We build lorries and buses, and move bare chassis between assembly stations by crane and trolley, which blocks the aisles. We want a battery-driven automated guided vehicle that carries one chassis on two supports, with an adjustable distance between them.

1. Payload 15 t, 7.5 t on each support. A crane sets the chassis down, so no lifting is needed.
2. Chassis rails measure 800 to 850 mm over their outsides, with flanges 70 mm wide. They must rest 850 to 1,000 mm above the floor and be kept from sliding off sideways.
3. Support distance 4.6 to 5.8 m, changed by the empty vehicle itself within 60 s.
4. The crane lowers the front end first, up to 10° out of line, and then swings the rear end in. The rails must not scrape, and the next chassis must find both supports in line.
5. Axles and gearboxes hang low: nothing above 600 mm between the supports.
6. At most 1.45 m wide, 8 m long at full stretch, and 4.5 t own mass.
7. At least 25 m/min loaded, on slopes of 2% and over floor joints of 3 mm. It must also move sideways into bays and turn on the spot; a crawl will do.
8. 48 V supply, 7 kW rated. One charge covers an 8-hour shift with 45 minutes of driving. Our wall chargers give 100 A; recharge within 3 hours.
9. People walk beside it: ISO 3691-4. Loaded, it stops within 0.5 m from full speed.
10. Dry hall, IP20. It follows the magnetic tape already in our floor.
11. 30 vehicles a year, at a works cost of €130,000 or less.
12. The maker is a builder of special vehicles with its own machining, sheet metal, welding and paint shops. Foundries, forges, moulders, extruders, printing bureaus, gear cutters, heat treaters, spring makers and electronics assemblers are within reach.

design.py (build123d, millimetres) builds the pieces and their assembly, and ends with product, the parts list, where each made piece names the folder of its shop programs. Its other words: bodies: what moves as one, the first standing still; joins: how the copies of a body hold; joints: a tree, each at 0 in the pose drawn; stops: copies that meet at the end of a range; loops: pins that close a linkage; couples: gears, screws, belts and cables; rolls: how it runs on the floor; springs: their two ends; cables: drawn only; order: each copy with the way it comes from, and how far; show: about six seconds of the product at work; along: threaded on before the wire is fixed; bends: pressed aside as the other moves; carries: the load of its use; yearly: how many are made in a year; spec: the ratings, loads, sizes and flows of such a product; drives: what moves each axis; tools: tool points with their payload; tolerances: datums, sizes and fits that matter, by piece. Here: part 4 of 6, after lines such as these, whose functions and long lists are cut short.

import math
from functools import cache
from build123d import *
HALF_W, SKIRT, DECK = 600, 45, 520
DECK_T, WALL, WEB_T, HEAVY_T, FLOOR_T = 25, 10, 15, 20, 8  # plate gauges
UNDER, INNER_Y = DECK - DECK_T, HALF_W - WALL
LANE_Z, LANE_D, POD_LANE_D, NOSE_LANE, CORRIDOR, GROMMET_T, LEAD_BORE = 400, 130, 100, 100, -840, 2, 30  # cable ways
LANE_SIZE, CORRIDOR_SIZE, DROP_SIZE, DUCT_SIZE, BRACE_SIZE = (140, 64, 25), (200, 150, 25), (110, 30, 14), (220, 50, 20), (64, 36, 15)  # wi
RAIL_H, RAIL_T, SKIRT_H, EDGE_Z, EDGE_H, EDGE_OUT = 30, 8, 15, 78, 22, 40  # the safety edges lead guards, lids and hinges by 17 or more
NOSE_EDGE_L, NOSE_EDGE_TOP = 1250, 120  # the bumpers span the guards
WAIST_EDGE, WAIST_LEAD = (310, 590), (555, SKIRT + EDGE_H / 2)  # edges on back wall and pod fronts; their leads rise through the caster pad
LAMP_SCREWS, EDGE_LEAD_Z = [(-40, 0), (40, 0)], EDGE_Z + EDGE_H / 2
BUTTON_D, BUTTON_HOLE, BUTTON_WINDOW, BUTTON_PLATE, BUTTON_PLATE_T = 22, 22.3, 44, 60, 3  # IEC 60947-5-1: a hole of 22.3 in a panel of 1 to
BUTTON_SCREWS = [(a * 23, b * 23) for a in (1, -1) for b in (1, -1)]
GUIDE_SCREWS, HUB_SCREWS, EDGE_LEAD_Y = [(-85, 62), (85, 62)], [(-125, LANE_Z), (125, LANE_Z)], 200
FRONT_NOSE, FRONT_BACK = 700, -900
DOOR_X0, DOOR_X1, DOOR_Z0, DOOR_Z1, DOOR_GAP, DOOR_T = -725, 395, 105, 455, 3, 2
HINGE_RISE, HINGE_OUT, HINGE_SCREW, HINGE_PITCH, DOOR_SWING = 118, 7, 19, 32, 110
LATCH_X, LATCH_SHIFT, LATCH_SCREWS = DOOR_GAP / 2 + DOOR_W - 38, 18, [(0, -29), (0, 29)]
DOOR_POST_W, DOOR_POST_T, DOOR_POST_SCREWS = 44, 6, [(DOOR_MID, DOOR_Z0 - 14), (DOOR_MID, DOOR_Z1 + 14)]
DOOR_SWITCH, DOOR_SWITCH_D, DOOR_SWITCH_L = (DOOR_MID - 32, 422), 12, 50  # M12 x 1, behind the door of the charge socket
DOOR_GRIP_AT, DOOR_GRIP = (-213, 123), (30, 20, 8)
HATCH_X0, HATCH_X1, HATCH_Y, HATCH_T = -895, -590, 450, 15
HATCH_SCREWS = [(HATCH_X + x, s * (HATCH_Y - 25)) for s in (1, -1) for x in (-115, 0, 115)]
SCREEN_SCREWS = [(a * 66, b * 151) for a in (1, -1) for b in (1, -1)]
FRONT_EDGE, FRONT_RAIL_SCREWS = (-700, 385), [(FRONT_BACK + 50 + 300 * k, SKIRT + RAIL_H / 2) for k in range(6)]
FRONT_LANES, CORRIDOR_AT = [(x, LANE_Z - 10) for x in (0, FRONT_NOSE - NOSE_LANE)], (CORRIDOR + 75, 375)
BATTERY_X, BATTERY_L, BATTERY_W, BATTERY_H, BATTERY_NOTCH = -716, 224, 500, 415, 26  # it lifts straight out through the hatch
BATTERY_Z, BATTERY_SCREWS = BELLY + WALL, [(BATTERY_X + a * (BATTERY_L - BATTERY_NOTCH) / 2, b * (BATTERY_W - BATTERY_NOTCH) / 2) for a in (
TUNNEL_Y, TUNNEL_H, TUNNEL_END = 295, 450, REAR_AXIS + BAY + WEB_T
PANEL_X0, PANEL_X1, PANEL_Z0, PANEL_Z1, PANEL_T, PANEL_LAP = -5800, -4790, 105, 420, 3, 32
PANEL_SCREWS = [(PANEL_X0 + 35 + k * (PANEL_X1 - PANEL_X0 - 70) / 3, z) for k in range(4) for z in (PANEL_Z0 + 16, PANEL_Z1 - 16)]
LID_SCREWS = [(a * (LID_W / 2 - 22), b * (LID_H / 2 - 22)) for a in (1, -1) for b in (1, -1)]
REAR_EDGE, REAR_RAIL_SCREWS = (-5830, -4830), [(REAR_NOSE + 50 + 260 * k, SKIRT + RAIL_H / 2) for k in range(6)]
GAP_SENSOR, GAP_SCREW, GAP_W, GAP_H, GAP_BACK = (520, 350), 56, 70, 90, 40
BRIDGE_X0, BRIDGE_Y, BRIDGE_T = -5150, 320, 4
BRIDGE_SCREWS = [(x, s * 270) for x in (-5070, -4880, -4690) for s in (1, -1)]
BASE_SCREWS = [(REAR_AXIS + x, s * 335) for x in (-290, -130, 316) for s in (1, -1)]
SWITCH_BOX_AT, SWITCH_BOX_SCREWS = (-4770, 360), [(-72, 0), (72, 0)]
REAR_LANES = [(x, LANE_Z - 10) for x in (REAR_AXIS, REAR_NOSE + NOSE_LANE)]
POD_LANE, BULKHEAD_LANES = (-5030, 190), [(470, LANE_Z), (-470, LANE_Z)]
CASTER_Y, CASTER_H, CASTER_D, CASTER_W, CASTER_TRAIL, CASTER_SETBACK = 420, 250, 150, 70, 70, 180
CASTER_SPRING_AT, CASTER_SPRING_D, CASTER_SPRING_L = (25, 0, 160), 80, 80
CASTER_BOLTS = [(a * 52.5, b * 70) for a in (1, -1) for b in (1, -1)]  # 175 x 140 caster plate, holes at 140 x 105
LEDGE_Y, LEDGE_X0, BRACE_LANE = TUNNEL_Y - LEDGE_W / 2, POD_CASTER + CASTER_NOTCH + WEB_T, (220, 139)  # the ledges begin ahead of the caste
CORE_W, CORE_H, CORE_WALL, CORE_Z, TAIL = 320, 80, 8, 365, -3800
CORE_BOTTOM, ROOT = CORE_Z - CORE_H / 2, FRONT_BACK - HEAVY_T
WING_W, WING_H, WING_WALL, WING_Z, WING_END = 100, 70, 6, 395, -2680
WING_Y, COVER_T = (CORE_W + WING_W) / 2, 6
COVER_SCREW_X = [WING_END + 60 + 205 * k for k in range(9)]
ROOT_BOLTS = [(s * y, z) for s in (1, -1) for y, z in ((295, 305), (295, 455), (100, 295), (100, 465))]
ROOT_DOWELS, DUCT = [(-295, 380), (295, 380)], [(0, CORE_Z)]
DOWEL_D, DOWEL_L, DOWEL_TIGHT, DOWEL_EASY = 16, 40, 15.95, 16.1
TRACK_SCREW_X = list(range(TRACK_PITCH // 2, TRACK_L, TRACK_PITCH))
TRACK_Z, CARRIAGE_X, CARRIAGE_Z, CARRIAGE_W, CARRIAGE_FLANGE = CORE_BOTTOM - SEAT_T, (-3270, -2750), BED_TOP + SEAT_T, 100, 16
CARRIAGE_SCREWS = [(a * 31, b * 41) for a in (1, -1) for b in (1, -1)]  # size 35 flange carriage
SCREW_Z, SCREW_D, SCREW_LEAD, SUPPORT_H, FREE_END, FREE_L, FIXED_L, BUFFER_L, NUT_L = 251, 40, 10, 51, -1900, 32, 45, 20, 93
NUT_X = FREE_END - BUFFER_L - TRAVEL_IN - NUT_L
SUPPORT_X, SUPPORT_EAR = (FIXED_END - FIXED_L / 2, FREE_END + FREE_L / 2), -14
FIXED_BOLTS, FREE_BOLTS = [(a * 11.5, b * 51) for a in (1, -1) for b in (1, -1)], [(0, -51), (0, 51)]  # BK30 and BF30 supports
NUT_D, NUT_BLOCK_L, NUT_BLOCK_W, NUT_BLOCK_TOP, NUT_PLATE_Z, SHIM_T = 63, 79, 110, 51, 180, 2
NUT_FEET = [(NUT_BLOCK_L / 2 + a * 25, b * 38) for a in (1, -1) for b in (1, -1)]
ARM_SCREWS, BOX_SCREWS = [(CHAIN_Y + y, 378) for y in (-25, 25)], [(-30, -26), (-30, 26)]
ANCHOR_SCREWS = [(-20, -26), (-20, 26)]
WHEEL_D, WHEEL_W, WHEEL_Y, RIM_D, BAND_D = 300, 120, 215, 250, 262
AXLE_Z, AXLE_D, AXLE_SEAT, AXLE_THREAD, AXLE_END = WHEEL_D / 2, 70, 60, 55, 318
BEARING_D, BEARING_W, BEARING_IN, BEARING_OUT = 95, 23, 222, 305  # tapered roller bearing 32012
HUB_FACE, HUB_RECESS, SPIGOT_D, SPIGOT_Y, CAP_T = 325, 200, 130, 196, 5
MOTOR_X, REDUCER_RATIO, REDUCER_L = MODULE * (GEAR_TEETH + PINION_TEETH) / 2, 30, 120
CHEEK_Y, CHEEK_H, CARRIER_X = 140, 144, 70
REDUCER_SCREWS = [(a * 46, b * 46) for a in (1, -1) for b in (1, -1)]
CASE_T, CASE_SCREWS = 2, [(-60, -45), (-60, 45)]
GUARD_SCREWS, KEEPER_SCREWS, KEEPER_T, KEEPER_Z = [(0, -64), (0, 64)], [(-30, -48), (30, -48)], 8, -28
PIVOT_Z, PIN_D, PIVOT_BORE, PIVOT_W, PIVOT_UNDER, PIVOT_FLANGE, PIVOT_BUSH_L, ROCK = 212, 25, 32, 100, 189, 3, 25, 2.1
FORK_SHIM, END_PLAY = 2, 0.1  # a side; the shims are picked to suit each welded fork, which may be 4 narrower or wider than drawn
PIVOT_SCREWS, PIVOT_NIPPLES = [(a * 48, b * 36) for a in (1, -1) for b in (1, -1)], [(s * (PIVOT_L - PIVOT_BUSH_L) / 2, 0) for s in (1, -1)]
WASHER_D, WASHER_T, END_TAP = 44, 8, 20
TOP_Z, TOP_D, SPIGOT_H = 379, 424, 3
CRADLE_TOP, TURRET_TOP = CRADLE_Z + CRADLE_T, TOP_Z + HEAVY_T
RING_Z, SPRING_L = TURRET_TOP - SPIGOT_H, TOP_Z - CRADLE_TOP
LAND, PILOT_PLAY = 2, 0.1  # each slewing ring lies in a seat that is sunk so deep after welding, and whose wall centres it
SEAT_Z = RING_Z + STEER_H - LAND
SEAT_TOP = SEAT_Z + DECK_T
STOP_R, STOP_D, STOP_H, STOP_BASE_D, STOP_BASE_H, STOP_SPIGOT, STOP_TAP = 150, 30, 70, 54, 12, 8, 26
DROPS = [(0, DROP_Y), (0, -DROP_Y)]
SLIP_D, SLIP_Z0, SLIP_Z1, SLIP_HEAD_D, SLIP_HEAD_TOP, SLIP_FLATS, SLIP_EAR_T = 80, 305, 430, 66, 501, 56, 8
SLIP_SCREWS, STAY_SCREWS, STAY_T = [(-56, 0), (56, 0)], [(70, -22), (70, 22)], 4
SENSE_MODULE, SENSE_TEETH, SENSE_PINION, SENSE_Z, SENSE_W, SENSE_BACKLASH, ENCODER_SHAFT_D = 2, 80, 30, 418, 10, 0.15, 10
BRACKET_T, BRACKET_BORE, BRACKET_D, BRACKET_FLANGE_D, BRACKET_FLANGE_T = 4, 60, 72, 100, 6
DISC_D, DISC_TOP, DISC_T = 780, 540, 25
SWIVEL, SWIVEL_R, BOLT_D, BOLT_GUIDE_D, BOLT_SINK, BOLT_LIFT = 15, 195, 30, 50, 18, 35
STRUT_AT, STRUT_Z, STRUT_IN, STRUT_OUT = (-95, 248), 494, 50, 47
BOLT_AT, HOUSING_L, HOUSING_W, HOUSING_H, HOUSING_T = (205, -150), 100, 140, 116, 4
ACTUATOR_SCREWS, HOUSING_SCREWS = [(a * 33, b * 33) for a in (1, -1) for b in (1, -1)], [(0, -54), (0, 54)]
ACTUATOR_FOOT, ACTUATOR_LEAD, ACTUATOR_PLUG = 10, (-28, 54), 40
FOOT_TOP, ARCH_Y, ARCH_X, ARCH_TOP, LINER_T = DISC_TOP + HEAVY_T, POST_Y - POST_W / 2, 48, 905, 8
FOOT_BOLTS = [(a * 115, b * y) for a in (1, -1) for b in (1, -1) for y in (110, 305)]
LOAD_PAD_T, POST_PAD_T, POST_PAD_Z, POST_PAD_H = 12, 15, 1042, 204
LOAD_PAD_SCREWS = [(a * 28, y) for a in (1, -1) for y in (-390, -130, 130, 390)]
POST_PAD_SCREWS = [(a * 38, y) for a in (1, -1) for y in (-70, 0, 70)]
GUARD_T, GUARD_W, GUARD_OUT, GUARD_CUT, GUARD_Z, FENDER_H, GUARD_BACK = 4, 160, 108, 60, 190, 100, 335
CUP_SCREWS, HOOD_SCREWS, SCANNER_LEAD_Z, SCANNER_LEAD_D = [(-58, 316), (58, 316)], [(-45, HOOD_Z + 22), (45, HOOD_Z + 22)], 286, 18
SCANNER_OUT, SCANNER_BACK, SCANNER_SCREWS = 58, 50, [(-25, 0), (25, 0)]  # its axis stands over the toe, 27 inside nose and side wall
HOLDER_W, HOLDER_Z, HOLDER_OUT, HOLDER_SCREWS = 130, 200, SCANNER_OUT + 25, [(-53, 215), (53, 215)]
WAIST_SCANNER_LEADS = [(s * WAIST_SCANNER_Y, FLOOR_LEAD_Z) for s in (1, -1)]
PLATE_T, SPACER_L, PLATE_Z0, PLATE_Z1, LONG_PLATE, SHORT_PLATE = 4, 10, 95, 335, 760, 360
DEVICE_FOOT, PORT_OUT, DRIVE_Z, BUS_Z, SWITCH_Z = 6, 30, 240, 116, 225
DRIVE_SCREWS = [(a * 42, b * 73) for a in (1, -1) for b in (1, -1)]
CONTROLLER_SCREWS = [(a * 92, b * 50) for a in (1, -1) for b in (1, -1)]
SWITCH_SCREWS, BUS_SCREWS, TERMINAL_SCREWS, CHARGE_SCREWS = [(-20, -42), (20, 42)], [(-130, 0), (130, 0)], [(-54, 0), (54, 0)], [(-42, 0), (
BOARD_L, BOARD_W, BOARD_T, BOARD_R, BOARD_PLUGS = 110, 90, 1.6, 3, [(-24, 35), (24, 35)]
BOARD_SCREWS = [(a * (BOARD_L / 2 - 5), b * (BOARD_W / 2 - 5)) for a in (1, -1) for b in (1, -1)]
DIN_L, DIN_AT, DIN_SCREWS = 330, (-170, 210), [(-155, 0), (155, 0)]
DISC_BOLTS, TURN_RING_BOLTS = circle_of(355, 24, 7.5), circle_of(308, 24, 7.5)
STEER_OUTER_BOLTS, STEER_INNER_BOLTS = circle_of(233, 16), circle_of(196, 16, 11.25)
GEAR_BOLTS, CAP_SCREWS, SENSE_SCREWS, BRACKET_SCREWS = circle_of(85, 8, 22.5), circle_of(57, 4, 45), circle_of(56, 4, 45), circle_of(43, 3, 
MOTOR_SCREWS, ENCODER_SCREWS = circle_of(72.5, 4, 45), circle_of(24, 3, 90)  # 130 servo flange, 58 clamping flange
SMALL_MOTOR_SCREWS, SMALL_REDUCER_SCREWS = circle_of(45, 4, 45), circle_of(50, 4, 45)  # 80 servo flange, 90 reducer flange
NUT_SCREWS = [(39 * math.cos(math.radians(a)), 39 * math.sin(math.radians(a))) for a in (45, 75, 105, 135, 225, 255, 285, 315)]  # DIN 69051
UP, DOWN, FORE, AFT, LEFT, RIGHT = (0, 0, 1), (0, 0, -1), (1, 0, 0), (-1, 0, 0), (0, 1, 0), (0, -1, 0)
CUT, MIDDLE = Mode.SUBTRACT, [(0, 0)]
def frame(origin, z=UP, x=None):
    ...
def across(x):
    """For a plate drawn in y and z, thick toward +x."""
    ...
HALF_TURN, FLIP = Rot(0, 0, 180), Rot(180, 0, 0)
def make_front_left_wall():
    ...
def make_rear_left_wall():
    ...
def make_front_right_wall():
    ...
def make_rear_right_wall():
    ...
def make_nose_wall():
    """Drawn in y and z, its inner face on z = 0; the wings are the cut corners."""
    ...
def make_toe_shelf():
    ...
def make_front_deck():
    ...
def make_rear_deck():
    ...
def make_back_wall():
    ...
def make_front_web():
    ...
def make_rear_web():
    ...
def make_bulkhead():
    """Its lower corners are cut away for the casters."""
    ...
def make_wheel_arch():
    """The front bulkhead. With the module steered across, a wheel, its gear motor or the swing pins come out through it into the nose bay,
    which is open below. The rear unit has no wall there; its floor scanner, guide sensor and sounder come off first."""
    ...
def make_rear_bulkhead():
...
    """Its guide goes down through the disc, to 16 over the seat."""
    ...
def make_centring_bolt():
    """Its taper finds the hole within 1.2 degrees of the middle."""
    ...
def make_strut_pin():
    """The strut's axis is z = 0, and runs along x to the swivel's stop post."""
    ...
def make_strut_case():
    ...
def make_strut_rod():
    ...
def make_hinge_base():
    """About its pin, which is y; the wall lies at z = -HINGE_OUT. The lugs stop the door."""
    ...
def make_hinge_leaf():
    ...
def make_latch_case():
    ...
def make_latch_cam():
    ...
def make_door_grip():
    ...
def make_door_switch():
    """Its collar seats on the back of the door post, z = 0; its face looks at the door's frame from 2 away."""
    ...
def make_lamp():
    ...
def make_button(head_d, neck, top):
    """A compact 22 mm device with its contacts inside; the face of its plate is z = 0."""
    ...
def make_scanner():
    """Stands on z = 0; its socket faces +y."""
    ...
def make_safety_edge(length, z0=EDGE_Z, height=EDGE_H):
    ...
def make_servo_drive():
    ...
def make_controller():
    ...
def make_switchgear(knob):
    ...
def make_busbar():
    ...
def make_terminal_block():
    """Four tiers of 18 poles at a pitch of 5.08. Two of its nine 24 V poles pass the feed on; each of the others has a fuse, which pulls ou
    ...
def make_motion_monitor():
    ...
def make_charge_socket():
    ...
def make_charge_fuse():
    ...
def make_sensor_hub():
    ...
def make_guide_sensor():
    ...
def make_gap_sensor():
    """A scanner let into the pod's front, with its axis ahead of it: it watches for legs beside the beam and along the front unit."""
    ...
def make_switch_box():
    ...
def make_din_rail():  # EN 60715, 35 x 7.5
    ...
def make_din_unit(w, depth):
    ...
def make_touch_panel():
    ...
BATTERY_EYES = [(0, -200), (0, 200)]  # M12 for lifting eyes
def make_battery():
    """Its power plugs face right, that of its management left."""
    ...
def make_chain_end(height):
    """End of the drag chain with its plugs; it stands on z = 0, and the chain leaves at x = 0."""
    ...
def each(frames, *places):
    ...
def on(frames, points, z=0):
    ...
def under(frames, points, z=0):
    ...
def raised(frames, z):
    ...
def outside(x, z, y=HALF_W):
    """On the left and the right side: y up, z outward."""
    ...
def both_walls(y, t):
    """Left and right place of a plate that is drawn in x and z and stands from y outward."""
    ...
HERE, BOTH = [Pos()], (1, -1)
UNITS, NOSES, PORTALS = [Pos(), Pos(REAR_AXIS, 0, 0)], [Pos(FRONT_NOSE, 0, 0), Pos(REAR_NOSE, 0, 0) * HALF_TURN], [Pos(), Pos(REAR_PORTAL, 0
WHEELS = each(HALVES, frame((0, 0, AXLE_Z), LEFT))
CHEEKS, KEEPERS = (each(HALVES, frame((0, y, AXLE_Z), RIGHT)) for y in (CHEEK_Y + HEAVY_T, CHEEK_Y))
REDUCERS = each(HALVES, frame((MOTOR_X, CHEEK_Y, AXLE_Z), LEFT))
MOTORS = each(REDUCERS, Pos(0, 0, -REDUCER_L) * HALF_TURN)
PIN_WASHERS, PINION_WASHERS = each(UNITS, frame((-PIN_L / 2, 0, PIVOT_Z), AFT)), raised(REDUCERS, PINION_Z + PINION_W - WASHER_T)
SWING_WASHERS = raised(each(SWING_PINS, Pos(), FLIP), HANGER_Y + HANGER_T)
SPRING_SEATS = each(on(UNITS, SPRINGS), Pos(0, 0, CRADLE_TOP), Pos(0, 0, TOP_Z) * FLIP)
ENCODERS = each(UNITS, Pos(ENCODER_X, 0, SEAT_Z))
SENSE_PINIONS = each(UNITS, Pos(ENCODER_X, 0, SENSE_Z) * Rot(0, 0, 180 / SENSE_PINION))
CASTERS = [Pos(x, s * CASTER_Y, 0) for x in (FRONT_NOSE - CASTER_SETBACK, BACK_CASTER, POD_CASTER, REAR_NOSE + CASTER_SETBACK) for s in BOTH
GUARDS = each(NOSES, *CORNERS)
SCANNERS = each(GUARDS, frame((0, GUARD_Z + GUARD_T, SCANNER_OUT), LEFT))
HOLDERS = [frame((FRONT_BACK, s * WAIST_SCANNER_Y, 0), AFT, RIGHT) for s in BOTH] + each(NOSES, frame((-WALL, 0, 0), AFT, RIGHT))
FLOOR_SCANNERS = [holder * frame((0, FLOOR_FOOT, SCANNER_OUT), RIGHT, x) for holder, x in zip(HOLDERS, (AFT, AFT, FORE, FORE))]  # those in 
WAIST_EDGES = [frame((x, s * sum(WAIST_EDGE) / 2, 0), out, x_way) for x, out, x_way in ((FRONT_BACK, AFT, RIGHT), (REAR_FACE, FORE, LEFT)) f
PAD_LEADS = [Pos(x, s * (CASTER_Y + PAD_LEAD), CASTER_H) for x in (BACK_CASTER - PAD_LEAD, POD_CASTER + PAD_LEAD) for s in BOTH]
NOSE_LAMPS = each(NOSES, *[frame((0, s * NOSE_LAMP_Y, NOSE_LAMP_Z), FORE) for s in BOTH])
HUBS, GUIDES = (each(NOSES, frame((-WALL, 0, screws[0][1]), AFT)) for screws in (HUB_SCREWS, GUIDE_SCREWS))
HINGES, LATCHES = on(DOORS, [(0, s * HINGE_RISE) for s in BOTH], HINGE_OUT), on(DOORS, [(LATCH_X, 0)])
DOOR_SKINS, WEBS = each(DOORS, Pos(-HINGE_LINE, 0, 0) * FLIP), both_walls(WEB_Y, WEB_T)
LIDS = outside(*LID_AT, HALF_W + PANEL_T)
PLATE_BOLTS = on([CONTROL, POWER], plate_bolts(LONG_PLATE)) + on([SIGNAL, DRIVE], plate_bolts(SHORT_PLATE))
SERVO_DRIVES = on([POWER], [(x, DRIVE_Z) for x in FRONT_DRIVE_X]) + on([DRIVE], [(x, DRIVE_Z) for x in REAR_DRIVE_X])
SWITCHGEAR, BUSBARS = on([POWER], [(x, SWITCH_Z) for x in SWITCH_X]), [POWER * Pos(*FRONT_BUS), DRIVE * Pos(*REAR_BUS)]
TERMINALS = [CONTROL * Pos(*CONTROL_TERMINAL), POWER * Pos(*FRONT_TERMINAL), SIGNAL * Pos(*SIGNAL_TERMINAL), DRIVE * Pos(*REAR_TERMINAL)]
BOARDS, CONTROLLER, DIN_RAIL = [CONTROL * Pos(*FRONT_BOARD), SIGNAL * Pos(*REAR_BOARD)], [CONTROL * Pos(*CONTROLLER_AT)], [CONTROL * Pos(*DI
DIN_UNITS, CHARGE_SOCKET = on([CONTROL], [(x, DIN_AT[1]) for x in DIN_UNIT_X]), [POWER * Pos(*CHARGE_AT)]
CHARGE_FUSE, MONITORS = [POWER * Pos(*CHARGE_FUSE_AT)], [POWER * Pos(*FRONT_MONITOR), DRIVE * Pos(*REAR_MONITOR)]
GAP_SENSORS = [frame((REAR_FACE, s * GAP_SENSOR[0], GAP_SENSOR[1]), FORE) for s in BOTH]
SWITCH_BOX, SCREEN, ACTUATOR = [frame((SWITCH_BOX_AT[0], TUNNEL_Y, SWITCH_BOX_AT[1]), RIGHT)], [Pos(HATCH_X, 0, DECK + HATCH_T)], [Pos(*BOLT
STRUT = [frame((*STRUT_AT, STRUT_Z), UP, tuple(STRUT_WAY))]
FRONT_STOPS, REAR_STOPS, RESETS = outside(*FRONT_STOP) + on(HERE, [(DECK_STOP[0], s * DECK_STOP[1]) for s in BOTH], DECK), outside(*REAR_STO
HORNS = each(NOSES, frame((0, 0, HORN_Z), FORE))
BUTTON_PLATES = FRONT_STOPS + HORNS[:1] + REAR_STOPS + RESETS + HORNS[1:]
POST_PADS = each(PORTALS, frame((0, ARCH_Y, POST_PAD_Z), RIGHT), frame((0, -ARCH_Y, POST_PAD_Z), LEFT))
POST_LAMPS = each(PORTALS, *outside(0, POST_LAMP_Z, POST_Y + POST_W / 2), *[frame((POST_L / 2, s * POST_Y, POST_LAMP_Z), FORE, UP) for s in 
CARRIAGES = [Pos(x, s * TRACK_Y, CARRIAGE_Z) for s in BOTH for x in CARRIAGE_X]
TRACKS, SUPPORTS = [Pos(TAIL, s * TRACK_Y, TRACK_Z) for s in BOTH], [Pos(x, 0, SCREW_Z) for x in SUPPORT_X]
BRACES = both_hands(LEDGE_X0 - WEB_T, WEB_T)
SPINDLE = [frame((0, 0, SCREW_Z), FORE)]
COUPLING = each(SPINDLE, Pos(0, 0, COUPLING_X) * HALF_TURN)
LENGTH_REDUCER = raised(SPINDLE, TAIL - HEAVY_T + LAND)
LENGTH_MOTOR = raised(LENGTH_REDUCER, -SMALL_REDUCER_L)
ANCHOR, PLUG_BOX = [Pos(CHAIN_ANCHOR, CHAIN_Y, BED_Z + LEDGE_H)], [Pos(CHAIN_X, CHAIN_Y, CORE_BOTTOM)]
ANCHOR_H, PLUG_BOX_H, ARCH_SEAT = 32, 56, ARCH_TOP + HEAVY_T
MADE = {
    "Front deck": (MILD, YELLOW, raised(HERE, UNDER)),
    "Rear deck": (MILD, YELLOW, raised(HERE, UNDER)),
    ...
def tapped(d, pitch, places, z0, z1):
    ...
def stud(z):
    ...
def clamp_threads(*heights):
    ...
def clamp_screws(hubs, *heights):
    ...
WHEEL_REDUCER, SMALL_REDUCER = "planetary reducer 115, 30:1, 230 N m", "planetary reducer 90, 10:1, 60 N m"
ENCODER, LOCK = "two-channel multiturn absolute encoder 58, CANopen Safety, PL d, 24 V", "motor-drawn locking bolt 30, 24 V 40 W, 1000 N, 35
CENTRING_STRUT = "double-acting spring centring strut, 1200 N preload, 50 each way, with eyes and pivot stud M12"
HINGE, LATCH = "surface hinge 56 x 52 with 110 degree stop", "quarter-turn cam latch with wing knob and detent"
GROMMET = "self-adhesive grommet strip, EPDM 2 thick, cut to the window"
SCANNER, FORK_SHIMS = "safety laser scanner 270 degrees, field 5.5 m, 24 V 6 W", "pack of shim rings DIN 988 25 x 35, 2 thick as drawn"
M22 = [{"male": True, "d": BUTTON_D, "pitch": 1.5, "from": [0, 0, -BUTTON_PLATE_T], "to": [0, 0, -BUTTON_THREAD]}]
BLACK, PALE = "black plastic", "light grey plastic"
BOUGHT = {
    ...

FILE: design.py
    "Length reducer input": (SMALL_REDUCER, "steel", 400, LENGTH_REDUCER, clamp_threads(16 - SMALL_REDUCER_L)),
    "Length reducer output": (SMALL_REDUCER, "steel", 600, LENGTH_REDUCER),
    "Chain anchor": ("fixed end of drag chain 76 x 32 with strain relief", BLACK, 180, ANCHOR),
    "Plug box": ("moving end of drag chain 76 x 32 with plug box", BLACK, 420, each(PLUG_BOX, FLIP), tapped(6, 1, BOX_SCREWS, 0, 12)),
    "Bolt actuator": (LOCK, "zinc steel", 2600, ACTUATOR),
    "Centring bolt": (LOCK, "steel", 650, ACTUATOR),
    "Strut pin": (CENTRING_STRUT, "zinc steel", 120, STRUT, stud(SEAT_TOP - STRUT_Z)),
    "Strut case": (CENTRING_STRUT, "black paint", 600, STRUT),
    "Strut rod": (CENTRING_STRUT, "steel", 240, STRUT),
    "Hinge base": (HINGE, "black paint", 70, HINGES),
    "Hinge leaf": (HINGE, "black paint", 55, HINGES),
    "Latch case": (LATCH, "stainless steel", 130, LATCHES),
    "Latch cam": (LATCH, "stainless steel", 55, LATCHES),
    "Door grip": ("self-adhesive rubber grip 30 x 20 x 8", "black rubber", 6, outside(*DOOR_GRIP_AT)),
    "Door switch": ("inductive safety switch M12 x 1 with lock nut, range 4 mm, two channels, 24 V", "stainless steel", 30, [frame((DOOR_SWITCH[0], DOOR_POST_T - INNER_Y, DOOR_SWITCH[1]), LEFT)],
                    [{"male": True, "d": DOOR_SWITCH_D, "pitch": 1, "from": [0, 0, 0], "to": [0, 0, -DOOR_POST_T]}]),
    "Nose lamp": ("LED signal lamp 24 V 2 W, green", "#35e07a plastic", 90, NOSE_LAMPS),
    "Post lamp": ("LED signal lamp 24 V 2 W, green", "#35e07a plastic", 90, POST_LAMPS),
    "Front stop button": ("emergency stop button M22, two channels, 24 V", "#8c1a12 plastic", 60, raised(FRONT_STOPS, BUTTON_PLATE_T), M22),
    "Rear stop button": ("emergency stop button M22, two channels, 24 V", "#8c1a12 plastic", 60, raised(REAR_STOPS, BUTTON_PLATE_T), M22),
    "Reset button": ("push button M22, 24 V", BLACK, 35, raised(RESETS, BUTTON_PLATE_T), M22),
    "Antenna": ("puck antenna 2.4 and 5 GHz, M22 stud", BLACK, 80, raised(HORNS[:1], BUTTON_PLATE_T), M22),
    "Sounder": ("panel sounder M22, 24 V 1 W, 95 dB", BLACK, 60, raised(HORNS[1:], BUTTON_PLATE_T), M22),
    "Button nut": ("ring nut M22 x 1.5 for panel devices", BLACK, 3, under(BUTTON_PLATES, MIDDLE), tapped(BUTTON_D, 1.5, MIDDLE, 0, 6)),
    "Scanner": (SCANNER, BLACK, 1200, SCANNERS, tapped(5, 0.8, SCANNER_SCREWS, 0, 10)),
    "Floor scanner": (SCANNER, BLACK, 1200, FLOOR_SCANNERS, tapped(5, 0.8, SCANNER_SCREWS, 0, 10)),
    "Guide sensor": ("magnetic tape guide sensor, CANopen, 24 V 1 W", BLACK, 300, GUIDES),
    "Gap sensor": ("compact safety laser scanner 190 degrees, field 5 m, 24 V 4 W", BLACK, 700, GAP_SENSORS),
    "Switch box": ("cased diffuse light switch, range 100 mm, 24 V", "grey paint", 700, SWITCH_BOX),  # sees the beam's tail, as the reference of the length
    "Sensor hub": ("safe I/O hub, 8 x M12, IP67, 24 V", BLACK, 450, HUBS),
    "Front safety edge": ("safety edge 22 x 40 x 1085, 8k2, self-adhesive", "dark grey rubber", 600, outside(sum(FRONT_EDGE) / 2, 0)),
    "Rear safety edge": ("safety edge 22 x 40 x 1000, 8k2, self-adhesive", "dark grey rubber", 550, outside(sum(REAR_EDGE) / 2, 0)),
    "Nose safety edge": ("safety edge 75 x 40 x 1250, 8k2, self-adhesive", "black rubber", 1500, each(NOSES, across(0))),
    "Waist safety edge": ("safety edge 22 x 40 x 280, 8k2, self-adhesive", "black rubber", 155, WAIST_EDGES),
    "Battery": ("lithium iron phosphate battery 51.2 V 200 Ah, 300 A and 600 A for 10 s, with BMS protection and thermistors", "dark blue paint", 92000, [Pos(BATTERY_X, 0, BATTERY_Z)],
                tapped(12, 1.75, BATTERY_EYES, BATTERY_H, BATTERY_H - END_TAP)),
    "Touch panel": ("bar-type touch panel 10 inch, 24 V 10 W", BLACK, 1100, SCREEN),
    "Servo drive": ("servo drive 48 V 50 A, 120 A peak, CANopen, with safe torque off, encoder pass-through, separately fed brake output and brake chopper", "aluminium", 1100, SERVO_DRIVES),
    "Isolator": ("battery isolator switch 48 V 500 A", "#b0201a plastic", 350, SWITCHGEAR[:1]),
    "Fuse": ("fuse holder with 400 A main fuse and 15 A control fuse, 80 V", BLACK, 250, SWITCHGEAR[1:2]),
    "Charge socket": ("battery charge socket 80 V 200 A with two pilot contacts, keyed and finger-safe", BLACK, 300, CHARGE_SOCKET),
    "Charge fuse": ("covered fuse holder with 125 A fuse, 80 V", BLACK, 120, CHARGE_FUSE),
    "Contactor": ("DC contactor 48 V 500 A with precharge and mirror contact, coil 24 V 2 W", BLACK, 450, SWITCHGEAR[2:]),
    "Busbar": ("covered two-pole busbar 48 V 500 A with branch fuses", BLACK, 1000, BUSBARS),
    "Terminal block": ("plug-in terminal block, 4 x 18 poles, 250 V 16 A, with seven mini blade fuses on its supply tier", PALE, 380, TERMINALS),
    "Motion monitor": ("safe speed and direction monitor PL e, 3 sin/cos inputs, two force-guided 6 A contacts in series, CANopen Safety, 24 V 4 W", "#e8c400 plastic", 300, MONITORS),
    "Vehicle controller": ("AGV vehicle controller, 24 V 20 W, 2 x CAN, Ethernet", "aluminium", 1400, CONTROLLER),
    "DIN rail": ("top-hat rail EN 60715 35 x 7.5 x 330", "zinc steel", 110, DIN_RAIL),
    "Converter": ("DC/DC converter 48 V to 24 V 15 A", "aluminium", 900, DIN_UNITS[:1]),
    "Safety controller": ("safety controller PL e, 24 V 8 W, 24 inputs, 4 outputs, CANopen Safety", "#e8c400 plastic", 450, DIN_UNITS[1:2]),
    "Wireless client": ("industrial WLAN client, 24 V 5 W", PALE, 300, DIN_UNITS[2:]),
    "Plate spacer": ("steel spacer 16 x 8.4 x 10", "zinc steel", 11, raised(PLATE_BOLTS, -PLATE_T - SPACER_L)),
    "Lid spacer": ("steel spacer 12 x 6.4 x 10", "zinc steel", 6, on(LIDS, LID_SCREWS)),
    "Lid nut": ("hexagon weld nut DIN 929 M6", "steel", 3, under(LIDS, LID_SCREWS, -PANEL_T), tapped(6, 1, MIDDLE, 0, 5)),
    "Lane grommet": (GROMMET, "black rubber", 13, on(WEBS, FRONT_LANES) + on(WEBS, REAR_LANES)),
    "Corridor grommet": (GROMMET, "black rubber", 25, on(WEBS, [CORRIDOR_AT])),
    "Pod grommet": (GROMMET, "black rubber", 14, on([across(TUNNEL_END - WEB_T)], BULKHEAD_LANES)),
    "Tunnel grommet": (GROMMET, "black rubber", 11, on(both_walls(TUNNEL_Y, WEB_T), [POD_LANE])),
    "Brace grommet": (GROMMET, "black rubber", 6, on(BRACES[1:], [BRACE_LANE])),
    "Drop grommet": (GROMMET, "black rubber", 18, on(UNITS, DROPS, SEAT_Z)),
    "Duct grommet": (GROMMET, "black rubber", 24, on([across(x) for x in (FRONT_BACK, ROOT, TAIL - HEAVY_T)], DUCT)),
    "Lead grommet": (GROMMET, "black rubber", 4, each(PORTALS, Pos(0, 0, DISC_TOP - HEAVY_T), Pos(0, 0, DISC_TOP))),
    "Scanner grommet": (GROMMET, "black rubber", 2, on(GUARDS, [(0, SCANNER_LEAD_Z)], -WALL)),
    "Pad grommet": (GROMMET, "black rubber", 4, PAD_LEADS),
    "Back grommet": (GROMMET, "black rubber", 4, on([across(FRONT_BACK)], WAIST_SCANNER_LEADS)),
    "Board spacer": ("polyamide spacer 6 x 3.2 x 10", "white plastic", 1, on(BOARDS, BOARD_SCREWS)),
}

# name: (standard part, places). Every screw is set with thread locker.
FASTENERS = {
    "Caster bolt": ("ISO4017 M12x30", under(CASTERS, CASTER_BOLTS, CASTER_H - 12)),
    "Keeper screw": ("ISO4762 M8x25", on(KEEPERS, KEEPER_SCREWS, KEEPER_T)),
    "Reducer screw": ("ISO4762 M8x35", on(REDUCERS, REDUCER_SCREWS, HEAVY_T)),
    "Motor screw": ("ISO4762 M8x25", under(MOTORS, MOTOR_SCREWS, -12)),
    "Wheel clamp screw": ("ISO4762 M5x16", clamp_screws(REDUCERS, 16 - REDUCER_L)),
    "Length clamp screw": ("ISO4762 M5x16", clamp_screws(LENGTH_REDUCER, 16 - SMALL_REDUCER_L)),
    "Coupling screw": ("ISO4762 M5x16", clamp_screws(COUPLING, *COUPLING_CLAMPS)),
    "Guard screw": ("ISO4762 M5x16", on(REDUCERS, GUARD_SCREWS, HEAVY_T + 6)),
    "Case screw": ("ISO7380 M5x12", on(WHEELS, CASE_SCREWS, CHEEK_Y + HEAVY_T + CASE_T)),
    "Gear bolt": ("ISO4762 M10x30", under(WHEELS, GEAR_BOLTS, SPIGOT_Y)),
    "Cap screw": ("ISO7380 M6x16", on(WHEELS, CAP_SCREWS, HUB_FACE + CAP_T)),
    "Pin screw": ("ISO10642 M8x25", raised(PIN_WASHERS, WASHER_T)),
    "Pinion screw": ("ISO10642 M8x25", raised(PINION_WASHERS, WASHER_T)),  # the key carries the torque
    "Swing screw": ("ISO10642 M8x25", raised(SWING_WASHERS, WASHER_T)),
    "Spring seat screw": ("ISO10642 M8x25", raised(SPRING_SEATS, WASHER_T)),
    "Pivot screw": ("ISO4762 M10x40", on(UNITS, PIVOT_SCREWS, CRADLE_TOP)),
    "Steering gear screw": ("ISO4762 M6x45", on(UNITS, SENSE_SCREWS, SENSE_Z + SENSE_W)),
    "Inner ring bolt": ("ISO4762 M12x40", on(UNITS, STEER_INNER_BOLTS, RING_Z + 25)),
    "Outer ring bolt": ("ISO4762 M12x50", on(UNITS, STEER_OUTER_BOLTS, SEAT_TOP)),
    "Steering stop screw": ("ISO4762 M16x35", under(UNITS, [(STOP_R, 0)], TOP_Z)),
    "Slip ring screw": ("ISO4762 M6x20", under(UNITS, SLIP_SCREWS, TOP_Z - SLIP_EAR_T)),
    "Stay screw": ("ISO4762 M6x16", on(UNITS, STAY_SCREWS, SEAT_TOP + STAY_T)),
    "Encoder screw": ("ISO4762 M4x10", under(ENCODERS, ENCODER_SCREWS, -BRACKET_T)),
    "Bracket screw": ("ISO4762 M6x16", on(ENCODERS, BRACKET_SCREWS, BRACKET_TOP)),
    "Set screw": ("ISO4026 M4x8", each(SENSE_PINIONS, frame((0, -12.5, -SENSE_W / 2), RIGHT))),
    "Portal ring bolt": ("ISO4762 M16x50", on(HERE, TURN_RING_BOLTS, TURN_Z + 30)),
    "Disc bolt": ("ISO10642 M12x50", on(HERE, DISC_BOLTS, DISC_TOP)),
    "Swivel stop screw": ("ISO4762 M16x40", [Pos(-SWIVEL_R, 0, DISC_TOP)]),
    "Actuator screw": ("ISO4762 M8x25", on(ACTUATOR, ACTUATOR_SCREWS, ACTUATOR_FOOT)),
    "Housing screw": ("ISO4762 M6x130", on(ACTUATOR, HOUSING_SCREWS, HOUSING_H + HOUSING_T)),
    "Foot washer": ("ISO7089 M16", on(PORTALS, FOOT_BOLTS, FOOT_TOP)),
    "Foot bolt": ("ISO4762 M16x40", on(PORTALS, FOOT_BOLTS, FOOT_TOP + 3)),
    "Base bolt": ("ISO4762 M12x40", on(HERE, BASE_SCREWS, DISC_TOP)),
    "Load pad screw": ("ISO10642 M8x25", on(PORTALS, LOAD_PAD_SCREWS, ARCH_SEAT + LOAD_PAD_T)),
    "Post pad screw": ("ISO10642 M8x25", on(POST_PADS, POST_PAD_SCREWS, POST_PAD_T)),
    "Post lamp screw": ("ISO7380 M5x12", on(POST_LAMPS, LAMP_SCREWS, 5)),
    "Nose lamp screw": ("ISO7380 M5x12", on(NOSE_LAMPS, LAMP_SCREWS, 5)),
    "Cup screw": ("ISO7380 M8x12", on(GUARDS, CUP_SCREWS, GUARD_T)),
    "Hood screw": ("ISO7380 M8x12", on(GUARDS, HOOD_SCREWS, GUARD_T)),
    "Scanner screw": ("ISO4762 M5x12", under(SCANNERS, SCANNER_SCREWS, -GUARD_T)),
    "Floor scanner screw": ("ISO4762 M5x12", under(FLOOR_SCANNERS, SCANNER_SCREWS, -GUARD_T)),
    "Holder screw": ("ISO4762 M6x12", on(HOLDERS, HOLDER_SCREWS, GUARD_T)),
    "Hub screw": ("ISO4762 M5x12", on(HUBS, [(y, 0) for y, _ in HUB_SCREWS], DEVICE_FOOT)),
    "Guide screw": ("ISO4762 M5x12", on(GUIDES, [(y, 0) for y, _ in GUIDE_SCREWS], DEVICE_FOOT)),
    "Gap sensor screw": ("ISO4762 M5x16", on(GAP_SENSORS, [(0, s * GAP_SCREW) for s in BOTH], DEVICE_FOOT)),
    "Button screw": ("ISO7380 M4x10", on(BUTTON_PLATES, BUTTON_SCREWS, BUTTON_PLATE_T)),
    "Switch box screw": ("ISO4762 M6x16", on(SWITCH_BOX, SWITCH_BOX_SCREWS, DEVICE_FOOT)),
    "Door post screw": ("ISO10642 M5x16", [f for at in DOOR_POST_SCREWS for f in outside(*at)]),
    "Hinge screw": ("ISO7380 M5x12", on(HINGES, [(-HINGE_SCREW, s * HINGE_PITCH / 2) for s in BOTH], -2)),
    "Leaf screw": ("ISO7380 M5x12", on(HINGES, [(HINGE_SCREW, s * HINGE_PITCH / 2) for s in BOTH], -2)),
    "Latch screw": ("ISO7380 M4x10", on(LATCHES, LATCH_SCREWS, 3)),
    "Front rail screw": ("ISO7380 M5x16", [f for at in FRONT_RAIL_SCREWS for f in outside(*at, HALF_W + RAIL_T)]),
    "Rear rail screw": ("ISO7380 M5x16", [f for at in REAR_RAIL_SCREWS for f in outside(*at, HALF_W + RAIL_T)]),
    "Panel screw": ("ISO7380 M6x12", [f for at in PANEL_SCREWS for f in outside(*at, HALF_W + PANEL_T)]),
    "Lid screw": ("ISO7380 M6x20", on(LIDS, LID_SCREWS, SPACER_L + DOOR_T)),
    "Hatch screw": ("ISO10642 M8x30", on(HERE, HATCH_SCREWS, DECK + HATCH_T)),
    "Screen screw": ("ISO7380 M4x12", on(SCREEN, SCREEN_SCREWS, 4)),
    "Bridge screw": ("ISO7380 M8x16", on(HERE, BRIDGE_SCREWS, DECK + BRIDGE_T)),
    "Battery screw": ("ISO4762 M8x16", on(HERE, BATTERY_SCREWS, BATTERY_Z + 6)),
    "Plate bolt": ("ISO4762 M8x25", PLATE_BOLTS),
    "Drive screw": ("ISO4762 M4x10", on(SERVO_DRIVES, DRIVE_SCREWS, DEVICE_FOOT)),
    "Switchgear screw": ("ISO4762 M4x10", on(SWITCHGEAR, SWITCH_SCREWS, DEVICE_FOOT)),
    "Busbar screw": ("ISO4762 M4x10", on(BUSBARS, BUS_SCREWS, DEVICE_FOOT)),
    "Terminal screw": ("ISO4762 M4x10", on(TERMINALS, TERMINAL_SCREWS, DEVICE_FOOT)),
    "Monitor screw": ("ISO4762 M4x10", on(MONITORS, TERMINAL_SCREWS, DEVICE_FOOT)),
    "Socket screw": ("ISO4762 M4x10", on(CHARGE_SOCKET + CHARGE_FUSE, CHARGE_SCREWS, DEVICE_FOOT)),
    "Controller screw": ("ISO4762 M4x10", on(CONTROLLER, CONTROLLER_SCREWS, DEVICE_FOOT)),
    "DIN rail screw": ("ISO4762 M4x6", on(DIN_RAIL, DIN_SCREWS, 1)),
    "Board screw": ("ISO4762 M3x16", on(BOARDS, BOARD_SCREWS, SPACER_L + BOARD_T)),
    "Track screw": ("ISO4762 M8x25", under(TRACKS, [(x, 0) for x in TRACK_SCREW_X], -17)),
    "Carriage screw": ("ISO4762 M8x25", on(CARRIAGES, CARRIAGE_SCREWS, CARRIAGE_FLANGE)),

    "Support bolt": ("ISO4762 M12x80", under(SUPPORTS[:1], FIXED_BOLTS, SUPPORT_EAR) + under(SUPPORTS[1:], FREE_BOLTS, SUPPORT_EAR)),
    "Nut screw": ("ISO4762 M8x25", on(SPINDLE, NUT_SCREWS, NUT_X + NUT_L)),
    "Nut block bolt": ("ISO4762 M12x35", under([Pos(NUT_X, 0, 0)], NUT_FEET, NUT_PLATE_Z + LAND - HEAVY_T)),
    "Length reducer screw": ("ISO4762 M6x30", on(LENGTH_REDUCER, SMALL_REDUCER_SCREWS, HEAVY_T - LAND)),
    "Length motor screw": ("ISO4762 M6x25", under(LENGTH_MOTOR, SMALL_MOTOR_SCREWS, -12)),
    "Cover screw": ("ISO7380 M6x12", on(HERE, [(x, s * WING_Y) for s in BOTH for x in COVER_SCREW_X], WING_Z + WING_H / 2 + COVER_T)),
    "Root bolt": ("ISO4762 M20x40", under([across(ROOT)], ROOT_BOLTS)),
    "Root dowel": ("ISO2338 16x40", on([across(ROOT)], ROOT_DOWELS)),
    "Arm screw": ("ISO4762 M8x20", under([across(TAIL - HEAVY_T - GUARD_T)], ARM_SCREWS)),
    "Plug box screw": ("ISO4762 M6x12", on(PLUG_BOX, BOX_SCREWS, GUARD_T)),
    "Anchor screw": ("ISO4762 M5x40", on(ANCHOR, ANCHOR_SCREWS, ANCHOR_H)),
}
PLACES = {name: row[2] for name, row in MADE.items()} | {name: row[3] for name, row in BOUGHT.items()} | {name: row[1] for name, row in FASTENERS.items()}


def copies(piece, name):
    return [place * piece for place in PLACES[name]]


def screws(name):
    return copies(make_screw(FASTENERS[name][0]), name)


if __name__ == "__main__":
    assembly = Compound(children=[
        *copies(make_front_deck(), "Front deck"),  # Front deck
        *copies(make_rear_deck(), "Rear deck"),  # Rear deck
        *copies(make_front_left_wall(), "Front left wall"),  # Front left wall
        *copies(make_front_right_wall(), "Front right wall"),  # Front right wall
        *copies(make_rear_left_wall(), "Rear left wall"),  # Rear left wall
        *copies(make_rear_right_wall(), "Rear right wall"),  # Rear right wall
        *copies(make_nose_wall(), "Nose wall"),  # Nose wall
        *copies(make_toe_shelf(), "Toe shelf"),  # Toe shelf
        *copies(make_back_wall(), "Back wall"),  # Back wall
        *copies(make_front_web(), "Front web"),  # Front web
        *copies(make_rear_web(), "Rear web"),  # Rear web
        *copies(make_bulkhead(), "Bulkhead"),  # Bulkhead
        *copies(make_wheel_arch(), "Wheel arch"),  # Wheel arch
        *copies(make_rear_bulkhead(), "Rear bulkhead"),  # Rear bulkhead
        *copies(make_turntable_seat(), "Turntable seat"),  # Turntable seat
        *copies(make_steering_seat(), "Steering seat"),  # Steering seat
        *copies(make_corner_pad(), "Corner pad"),  # Corner pad
        *copies(make_back_pad(), "Back pad"),  # Back pad
        *copies(make_pod_pad(), "Pod pad"),  # Pod pad
        *copies(make_battery_floor(), "Battery floor"),  # Battery floor
        *copies(make_bay_floor(), "Bay floor"),  # Bay floor
        *copies(make_pod_floor(), "Pod floor"),  # Pod floor
        *copies(make_pod_front(), "Pod front"),  # Pod front
        *copies(make_tunnel_wall(), "Tunnel wall"),  # Tunnel wall
        *copies(make_lintel(), "Lintel"),  # Lintel
        *copies(make_door_post(), "Door post"),  # Door post
        *copies(make_door(), "Door"),  # Door
        *copies(make_door_frame(), "Door frame"),  # Door frame
        *copies(make_side_panel(), "Side panel"),  # Side panel
        *copies(make_service_lid(), "Service lid"),  # Service lid
        *copies(make_hatch(), "Hatch"),  # Hatch
        *copies(make_bridge_cover(), "Bridge cover"),  # Bridge cover
        *copies(make_portal_base(), "Portal base"),  # Portal base
        *copies(make_front_rail(), "Front rail"),  # Front rail
        *copies(make_rear_rail(), "Rear rail"),  # Rear rail
        *copies(make_front_skirt(), "Front skirt"),  # Front skirt
        *copies(make_rear_skirt(), "Rear skirt"),  # Rear skirt
        *copies(make_pod_skirt(), "Pod skirt"),  # Pod skirt
        *copies(make_button_plate(), "Button plate"),  # Button plate
        *copies(make_guard_cup(), "Guard cup"),  # Guard cup
        *copies(make_guard_fender(), "Guard fender"),  # Guard fender
        *copies(make_guard_hood(), "Guard hood"),  # Guard hood
        *copies(make_scanner_holder(), "Scanner holder"),  # Scanner holder
        *copies(make_control_plate(), "Control plate"),  # Control plate
        *copies(make_power_plate(), "Power plate"),  # Power plate
        *copies(make_signal_plate(), "Signal plate"),  # Signal plate
        *copies(make_drive_plate(), "Drive plate"),  # Drive plate
        *copies(make_io_board(), "IO board"),  # IO board
        *copies(make_bed_tube(), "Bed tube"),  # Bed tube
        *copies(make_ledge(), "Ledge"),  # Ledge
        *copies(make_bed_brace(), "Bed brace"),  # Bed brace
        *copies(make_bed_end(), "Bed end"),  # Bed end
        *copies(make_bed_tie(), "Bed tie"),  # Bed tie
        *copies(make_nut_plate(), "Nut plate"),  # Nut plate
        *copies(make_datum_pad(), "Datum pad"),  # Datum pad
        *copies(make_carriage_pad(), "Carriage pad"),  # Carriage pad
        *copies(make_beam_core(), "Beam core"),  # Beam core
        *copies(make_track_strip(), "Track strip"),  # Track strip
        *copies(make_beam_wing(), "Beam wing"),  # Beam wing
        *copies(make_wing_cap(), "Wing cap"),  # Wing cap
        *copies(make_beam_cover(), "Beam cover"),  # Beam cover
        *copies(make_root_flange(), "Root flange"),  # Root flange
        *copies(make_tail_plate(), "Tail plate"),  # Tail plate
        *copies(make_fixed_pad(), "Fixed pad"),  # Fixed pad
        *copies(make_free_pad(), "Free pad"),  # Free pad
        *copies(make_nut_shim(), "Nut shim"),  # Nut shim
        *copies(make_nut_block(), "Nut block"),  # Nut block
        *copies(make_chain_arm(), "Chain arm"),  # Chain arm
        *copies(make_turntable_disc(), "Turntable disc"),  # Turntable disc
        *copies(make_bolt_housing(), "Bolt housing"),  # Bolt housing
        *copies(make_bolt_lid(), "Bolt lid"),  # Bolt lid
        *copies(make_portal_foot(), "Portal foot"),  # Portal foot
        *copies(make_left_post(), "Left post"),  # Left post
        *copies(make_right_post(), "Right post"),  # Right post
        *copies(make_post_cap(), "Post cap"),  # Post cap
        *copies(make_arch_cheek(), "Arch cheek"),  # Arch cheek
        *copies(make_arch_liner(), "Arch liner"),  # Arch liner
        *copies(make_arch_sill(), "Arch sill"),  # Arch sill
        *copies(make_arch_top(), "Arch top"),  # Arch top
        *copies(make_gusset(), "Gusset"),  # Gusset
        *copies(make_load_pad(), "Load pad"),  # Load pad
        *copies(make_post_pad(), "Post pad"),  # Post pad
        *copies(make_carrier_cheek(), "Carrier cheek"),  # Carrier cheek
        *copies(make_carrier_web(), "Carrier web"),  # Carrier web
        *copies(make_axle(), "Axle"),  # Axle
        *copies(make_axle_keeper(), "Axle keeper"),  # Axle keeper
        *copies(make_wheel_hub(), "Wheel hub"),  # Wheel hub
        *copies(make_hub_cap(), "Hub cap"),  # Hub cap
        *copies(make_wheel_gear(), "Wheel gear"),  # Wheel gear
        *copies(make_pinion(), "Pinion"),  # Pinion
        *copies(make_gear_guard(), "Gear guard"),  # Gear guard
        *copies(make_gear_pan(), "Gear pan"),  # Gear pan
        *copies(make_gear_band(), "Gear band"),  # Gear band
        *copies(make_end_washer(), "Pin washer"),  # Pin washer
        *copies(make_end_washer(), "Pinion washer"),  # Pinion washer
        *copies(make_end_washer(), "Swing washer"),  # Swing washer
        *copies(make_rocker_pin(), "Rocker pin"),  # Rocker pin
        *copies(make_pivot_block(), "Pivot block"),  # Pivot block
        *copies(make_pivot_bush(), "Pivot bush"),  # Pivot bush
        *copies(make_cradle(), "Cradle"),  # Cradle
        *copies(make_cradle_lug(), "Cradle lug"),  # Cradle lug
        *copies(make_cradle_web(), "Cradle web"),  # Cradle web
        *copies(make_hanger(), "Hanger"),  # Hanger
        *copies(make_hanger_tie(), "Hanger tie"),  # Hanger tie
        *copies(make_swing_pin(), "Swing pin"),  # Swing pin
        *copies(make_pivot_bush(), "Swing bush"),  # Swing bush
        *copies(make_spring_seat(), "Spring seat"),  # Spring seat
        *copies(make_spring(), "Spring"),  # Spring
        *copies(make_top_plate(), "Top plate"),  # Top plate
        *copies(make_stop_post(), "Stop post"),  # Stop post
        *copies(make_steering_gear(), "Steering gear"),  # Steering gear
        *copies(make_encoder_pinion(), "Encoder pinion"),  # Encoder pinion
        *copies(make_encoder_bracket(), "Encoder bracket"),  # Encoder bracket
        *copies(make_slip_ring_stay(), "Slip ring stay"),  # Slip ring stay
        *copies(make_tyre(), "Tyre"),  # Tyre
        *copies(make_sleeve(RIM_D - 0.09, BAND_D, WHEEL_W), "Tyre band"),  # Tyre band
        *copies(make_bearing_cone(), "Bearing cone"),  # Bearing cone
        *copies(make_bearing_cup(), "Bearing cup"),  # Bearing cup
        *copies(make_sleeve(AXLE_D, BEARING_D, 10), "Hub seal"),  # Hub seal
        *copies(make_locknut(), "Locknut"),  # Locknut
        *copies(make_case_seal(), "Case seal"),  # Case seal
        *copies(make_sleeve(PIN_D + 0.1, 35, FORK_SHIM), "Rocker shim"),  # Rocker shim
        *copies(make_sleeve(PIN_D + 0.1, 35, FORK_SHIM), "Swing shim"),  # Swing shim
        *copies(make_nipple(), "Rocker nipple"),  # Rocker nipple
        *copies(make_nipple(), "Swing nipple"),  # Swing nipple
        *copies(make_nipple(FILLER_THREAD), "Gear nipple"),  # Gear nipple
        *copies(make_nipple(), "Ring nipple"),  # Ring nipple
        *copies(make_line_fitting(), "Web fitting"),  # Web fitting
        *copies(make_line_fitting(), "Ring fitting"),  # Ring fitting
        *copies(make_dowel(DOWEL_D, DOWEL_L), "Pivot dowel"),  # Pivot dowel
        *copies(make_wheel_motor(), "Wheel motor stator"),  # Wheel motor stator
        *copies(make_rotor(130, 178, 22, 57), "Wheel motor rotor"),  # Wheel motor rotor
        *copies(make_wheel_reducer(), "Wheel reducer case"),  # Wheel reducer case
        *copies(make_reducer_input(REDUCER_L, 22), "Wheel reducer input"),  # Wheel reducer input
        *copies(make_wheel_reducer_output(), "Wheel reducer output"),  # Wheel reducer output
        *copies(make_steering_inner_ring(), "Steering inner ring"),  # Steering inner ring
        *copies(make_steering_outer_ring(), "Steering outer ring"),  # Steering outer ring
        *copies(make_portal_inner_ring(), "Portal inner ring"),  # Portal inner ring
        *copies(make_portal_outer_ring(), "Portal outer ring"),  # Portal outer ring
        *copies(make_encoder(), "Encoder"),  # Encoder
        *copies(make_encoder_shaft(), "Encoder shaft"),  # Encoder shaft
        *copies(make_slip_ring_body(), "Slip ring body"),  # Slip ring body
        *copies(make_slip_ring_head(), "Slip ring head"),  # Slip ring head
        *copies(make_helper_spring(), "Helper spring"),  # Helper spring
        *copies(make_caster_plate(), "Caster plate"),  # Caster plate
        *copies(make_caster_fork(), "Caster fork"),  # Caster fork
        *copies(make_caster_link(), "Caster link"),  # Caster link
        *copies(make_sleeve(20, CASTER_SPRING_D, CASTER_SPRING_L), "Caster spring"),  # Caster spring
        *copies(make_caster_wheel(), "Caster wheel"),  # Caster wheel
        *copies(make_track(), "Track"),  # Track
        *copies(make_carriage(), "Carriage"),  # Carriage
        *copies(make_ball_screw(), "Ball screw"),  # Ball screw
        *copies(make_ball_nut(), "Ball nut"),  # Ball nut
        *copies(make_screw_support(FIXED_L, FIXED_BOLTS), "Fixed support"),  # Fixed support
        *copies(make_screw_support(FREE_L, FREE_BOLTS), "Free support"),  # Free support
        *copies(make_sleeve(SCREW_D + 2, 60, BUFFER_L), "Buffer"),  # Buffer
        *copies(make_coupling(), "Coupling"),  # Coupling
        *copies(make_length_motor(), "Length motor stator"),  # Length motor stator
        *copies(make_rotor(80, 150, 19, 35), "Length motor rotor"),  # Length motor rotor
        *copies(make_length_reducer(), "Length reducer case"),  # Length reducer case
        *copies(make_reducer_input(SMALL_REDUCER_L, 19), "Length reducer input"),  # Length reducer input
        *copies(make_length_reducer_output(), "Length reducer output"),  # Length reducer output
        *copies(make_chain_end(ANCHOR_H), "Chain anchor"),  # Chain anchor
        *copies(make_chain_end(PLUG_BOX_H), "Plug box"),  # Plug box
        *copies(make_bolt_actuator(), "Bolt actuator"),  # Bolt actuator
        *copies(make_centring_bolt(), "Centring bolt"),  # Centring bolt
        *copies(make_strut_pin(), "Strut pin"),  # Strut pin
        *copies(make_strut_case(), "Strut case"),  # Strut case
        *copies(make_strut_rod(), "Strut rod"),  # Strut rod
        *copies(make_hinge_base(), "Hinge base"),  # Hinge base
        *copies(make_hinge_leaf(), "Hinge leaf"),  # Hinge leaf
        *copies(make_latch_case(), "Latch case"),  # Latch case
        *copies(make_latch_cam(), "Latch cam"),  # Latch cam
        *copies(make_door_grip(), "Door grip"),  # Door grip
        *copies(make_door_switch(), "Door switch"),  # Door switch
        *copies(make_lamp(), "Nose lamp"),  # Nose lamp
        *copies(make_lamp(), "Post lamp"),  # Post lamp
        *copies(make_button(40, 14, 28), "Front stop button"),  # Front stop button
        *copies(make_button(40, 14, 28), "Rear stop button"),  # Rear stop button
        *copies(make_button(30, 2, 8), "Reset button"),  # Reset button
        *copies(make_button(54, 1, 16), "Antenna"),  # Antenna
        *copies(make_button(54, 1, 22), "Sounder"),  # Sounder
        *copies(make_hex_nut(BUTTON_D, 27, 6), "Button nut"),  # Button nut
        *copies(make_scanner(), "Scanner"),  # Scanner
        *copies(make_scanner(), "Floor scanner"),  # Floor scanner
        *copies(make_guide_sensor(), "Guide sensor"),  # Guide sensor
        *copies(make_gap_sensor(), "Gap sensor"),  # Gap sensor
        *copies(make_switch_box(), "Switch box"),  # Switch box
        *copies(make_sensor_hub(), "Sensor hub"),  # Sensor hub
        *copies(make_safety_edge(FRONT_EDGE[1] - FRONT_EDGE[0]), "Front safety edge"),  # Front safety edge
        *copies(make_safety_edge(REAR_EDGE[1] - REAR_EDGE[0]), "Rear safety edge"),  # Rear safety edge
        *copies(make_safety_edge(NOSE_EDGE_L, SKIRT, NOSE_EDGE_TOP - SKIRT), "Nose safety edge"),  # Nose safety edge
        *copies(make_safety_edge(WAIST_EDGE[1] - WAIST_EDGE[0], SKIRT), "Waist safety edge"),  # Waist safety edge
        *copies(make_battery(), "Battery"),  # Battery
        *copies(make_touch_panel(), "Touch panel"),  # Touch panel
        *copies(make_servo_drive(), "Servo drive"),  # Servo drive
        *copies(make_switchgear(36), "Isolator"),  # Isolator
        *copies(make_switchgear(0), "Fuse"),  # Fuse
        *copies(make_charge_socket(), "Charge socket"),  # Charge socket
        *copies(make_charge_fuse(), "Charge fuse"),  # Charge fuse
        *copies(make_switchgear(50), "Contactor"),  # Contactor
        *copies(make_busbar(), "Busbar"),  # Busbar
        *copies(make_terminal_block(), "Terminal block"),  # Terminal block
        *copies(make_motion_monitor(), "Motion monitor"),  # Motion monitor
        *copies(make_controller(), "Vehicle controller"),  # Vehicle controller
        *copies(make_din_rail(), "DIN rail"),  # DIN rail
        *copies(make_din_unit(90, 110), "Converter"),  # Converter
        *copies(make_din_unit(110, 100), "Safety controller"),  # Safety controller
        *copies(make_din_unit(50, 90), "Wireless client"),  # Wireless client
        *copies(make_sleeve(8.4, 16, SPACER_L), "Plate spacer"),  # Plate spacer
        *copies(make_sleeve(6.4, 12, SPACER_L), "Lid spacer"),  # Lid spacer
        *copies(make_hex_nut(6, 11, 5), "Lid nut"),  # Lid nut
        *copies(make_grommet(*LANE_SIZE, WEB_T), "Lane grommet"),  # Lane grommet
        *copies(make_grommet(*CORRIDOR_SIZE, WEB_T), "Corridor grommet"),  # Corridor grommet
        *copies(make_round_grommet(LANE_D, WEB_T), "Pod grommet"),  # Pod grommet
        *copies(make_round_grommet(POD_LANE_D, WEB_T), "Tunnel grommet"),  # Tunnel grommet
        *copies(make_grommet(*BRACE_SIZE, WEB_T), "Brace grommet"),  # Brace grommet
        *copies(make_grommet(*DROP_SIZE, DECK_T), "Drop grommet"),  # Drop grommet
        *copies(make_grommet(*DUCT_SIZE, HEAVY_T), "Duct grommet"),  # Duct grommet
        *copies(make_round_grommet(LEAD_BORE, HEAVY_T), "Lead grommet"),  # Lead grommet
        *copies(make_round_grommet(SCANNER_LEAD_D, WALL + GUARD_T), "Scanner grommet"),  # Scanner grommet
        *copies(make_round_grommet(LEAD_BORE, HEAVY_T), "Pad grommet"),  # Pad grommet
        *copies(make_round_grommet(LEAD_BORE, HEAVY_T), "Back grommet"),  # Back grommet
        *copies(make_sleeve(3.2, 6, SPACER_L), "Board spacer"),  # Board spacer
        *screws("Caster bolt"),  # Caster bolt
        *screws("Keeper screw"),  # Keeper screw
        *screws("Reducer screw"),  # Reducer screw
        *screws("Motor screw"),  # Motor screw
        *screws("Wheel clamp screw"),  # Wheel clamp screw
        *screws("Length clamp screw"),  # Length clamp screw
        *screws("Coupling screw"),  # Coupling screw
        *screws("Guard screw"),  # Guard screw
        *screws("Case screw"),  # Case screw
        *screws("Gear bolt"),  # Gear bolt
        *screws("Cap screw"),  # Cap screw
        *screws("Pin screw"),  # Pin screw
        *screws("Pinion screw"),  # Pinion screw
        *screws("Swing screw"),  # Swing screw
        *screws("Spring seat screw"),  # Spring seat screw
        *screws("Pivot screw"),  # Pivot screw
        *screws("Steering gear screw"),  # Steering gear screw
        *screws("Inner ring bolt"),  # Inner ring bolt
        *screws("Outer ring bolt"),  # Outer ring bolt
        *screws("Steering stop screw"),  # Steering stop screw
        *screws("Slip ring screw"),  # Slip ring screw
        *screws("Stay screw"),  # Stay screw
        *screws("Encoder screw"),  # Encoder screw
        *screws("Bracket screw"),  # Bracket screw
        *screws("Set screw"),  # Set screw
        *screws("Portal ring bolt"),  # Portal ring bolt
        *screws("Disc bolt"),  # Disc bolt
        *screws("Swivel stop screw"),  # Swivel stop screw
        *screws("Actuator screw"),  # Actuator screw
        *screws("Housing screw"),  # Housing screw
        *copies(make_sleeve(17, 30, 3), "Foot washer"),  # Foot washer
        *screws("Foot bolt"),  # Foot bolt
        *screws("Base bolt"),  # Base bolt
        *screws("Load pad screw"),  # Load pad screw
        *screws("Post pad screw"),  # Post pad screw
        *screws("Post lamp screw"),  # Post lamp screw
        *screws("Nose lamp screw"),  # Nose lamp screw
        *screws("Cup screw"),  # Cup screw
        *screws("Hood screw"),  # Hood screw
        *screws("Scanner screw"),  # Scanner screw
        *screws("Floor scanner screw"),  # Floor scanner screw
        *screws("Holder screw"),  # Holder screw
        *screws("Hub screw"),  # Hub screw
        *screws("Guide screw"),  # Guide screw
        *screws("Gap sensor screw"),  # Gap sensor screw
        *screws("Button screw"),  # Button screw
        *screws("Switch box screw"),  # Switch box screw
        *screws("Door post screw"),  # Door post screw
        *screws("Hinge screw"),  # Hinge screw
        *screws("Leaf screw"),  # Leaf screw
        *screws("Latch screw"),  # Latch screw
        *screws("Front rail screw"),  # Front rail screw
        *screws("Rear rail screw"),  # Rear rail screw
        *screws("Panel screw"),  # Panel screw
        *screws("Lid screw"),  # Lid screw
        *screws("Hatch screw"),  # Hatch screw
        *screws("Screen screw"),  # Screen screw
        *screws("Bridge screw"),  # Bridge screw
        *screws("Battery screw"),  # Battery screw
        *screws("Plate bolt"),  # Plate bolt
        *screws("Drive screw"),  # Drive screw
        *screws("Switchgear screw"),  # Switchgear screw
        *screws("Busbar screw"),  # Busbar screw
        *screws("Terminal screw"),  # Terminal screw
        *screws("Monitor screw"),  # Monitor screw
        *screws("Socket screw"),  # Socket screw
        *screws("Controller screw"),  # Controller screw
        *screws("DIN rail screw"),  # DIN rail screw
        *screws("Board screw"),  # Board screw
        *screws("Track screw"),  # Track screw
        *screws("Carriage screw"),  # Carriage screw
        *screws("Support bolt"),  # Support bolt
        *screws("Nut screw"),  # Nut screw
        *screws("Nut block bolt"),  # Nut block bolt
        *screws("Length reducer screw"),  # Length reducer screw
        *screws("Length motor screw"),  # Length motor screw
        *screws("Cover screw"),  # Cover screw
        *screws("Root bolt"),  # Root bolt
        *copies(make_dowel(DOWEL_D, DOWEL_L), "Root dowel"),  # Root dowel
        *screws("Arm screw"),  # Arm screw
        *screws("Plug box screw"),  # Plug box screw
        *screws("Anchor screw"),  # Anchor screw
    ])


# ---------------------------------------------------------------- the product

def every(*names):
    return [f"{name}-{k + 1}" for name in names for k in range(len(PLACES[name]))]


def share(k, n, *names):
    """The k-th of n equal shares of each piece's copies."""
    return [copy for name in names for each_one in [every(name)] for copy in each_one[k * len(each_one) // n:(k + 1) * len(each_one) // n]]


def one(name, k=0):
    return f"{name}-{k + 1}"


def place_of(copy):
    name, _, number = copy.rpartition("-")
    return PLACES[name][int(number) - 1]


def point(place, x=0, y=0, z=0):
    return [round(v, 3) for v in (place * Pos(x, y, z)).position]


def way(place, x=0, y=0, z=1):
    return [round(v, 5) + 0 for v in (place * Pos(x, y, z)).position - place.position]


UNIT_NAMES = ("front", "rear")
WHEEL_NAMES = [f"{unit} {side}" for unit in UNIT_NAMES for side in ("left", "right")]
PORTAL_PIECES = ("Portal foot", "Left post", "Right post", "Post cap", "Arch cheek", "Arch liner", "Arch sill", "Arch top", "Gusset", "Load pad", "Load pad screw",
                 "Post pad", "Post pad screw", "Post lamp", "Post lamp screw", "Foot washer", "Foot bolt", "Lead grommet")
IN_BOTH_UNITS = ("Nose wall", "Toe shelf", "Corner pad", "Guard cup", "Guard fender", "Guard hood", "Cup screw", "Hood screw", "Scanner", "Scanner screw", "Nose lamp",
                 "Nose lamp screw", "Nose safety edge", "Sensor hub", "Hub screw", "Guide sensor", "Guide screw", "Caster plate", "Caster bolt", "Steering outer ring",
                 "Outer ring bolt", "Encoder", "Encoder screw", "Encoder bracket", "Bracket screw", "IO board", "Board spacer", "Board screw", "Plate spacer", "Plate bolt",
                 "Busbar", "Busbar screw", "Terminal block", "Terminal screw", "Lane grommet", "Drop grommet", "Scanner grommet", "Slip ring head", "Slip ring stay", "Stay screw",
                 "Button plate", "Button nut", "Button screw", "Motion monitor", "Monitor screw", "Waist safety edge", "Pad grommet")
FLOOR_SCANNER_PIECES, GREASE_LINE_PIECES = ("Scanner holder", "Floor scanner", "Floor scanner screw", "Holder screw"), ("Ring nipple", "Web fitting", "Ring fitting")
REAR_DRIVES = every("Servo drive")[3:] + every("Drive screw")[12:]
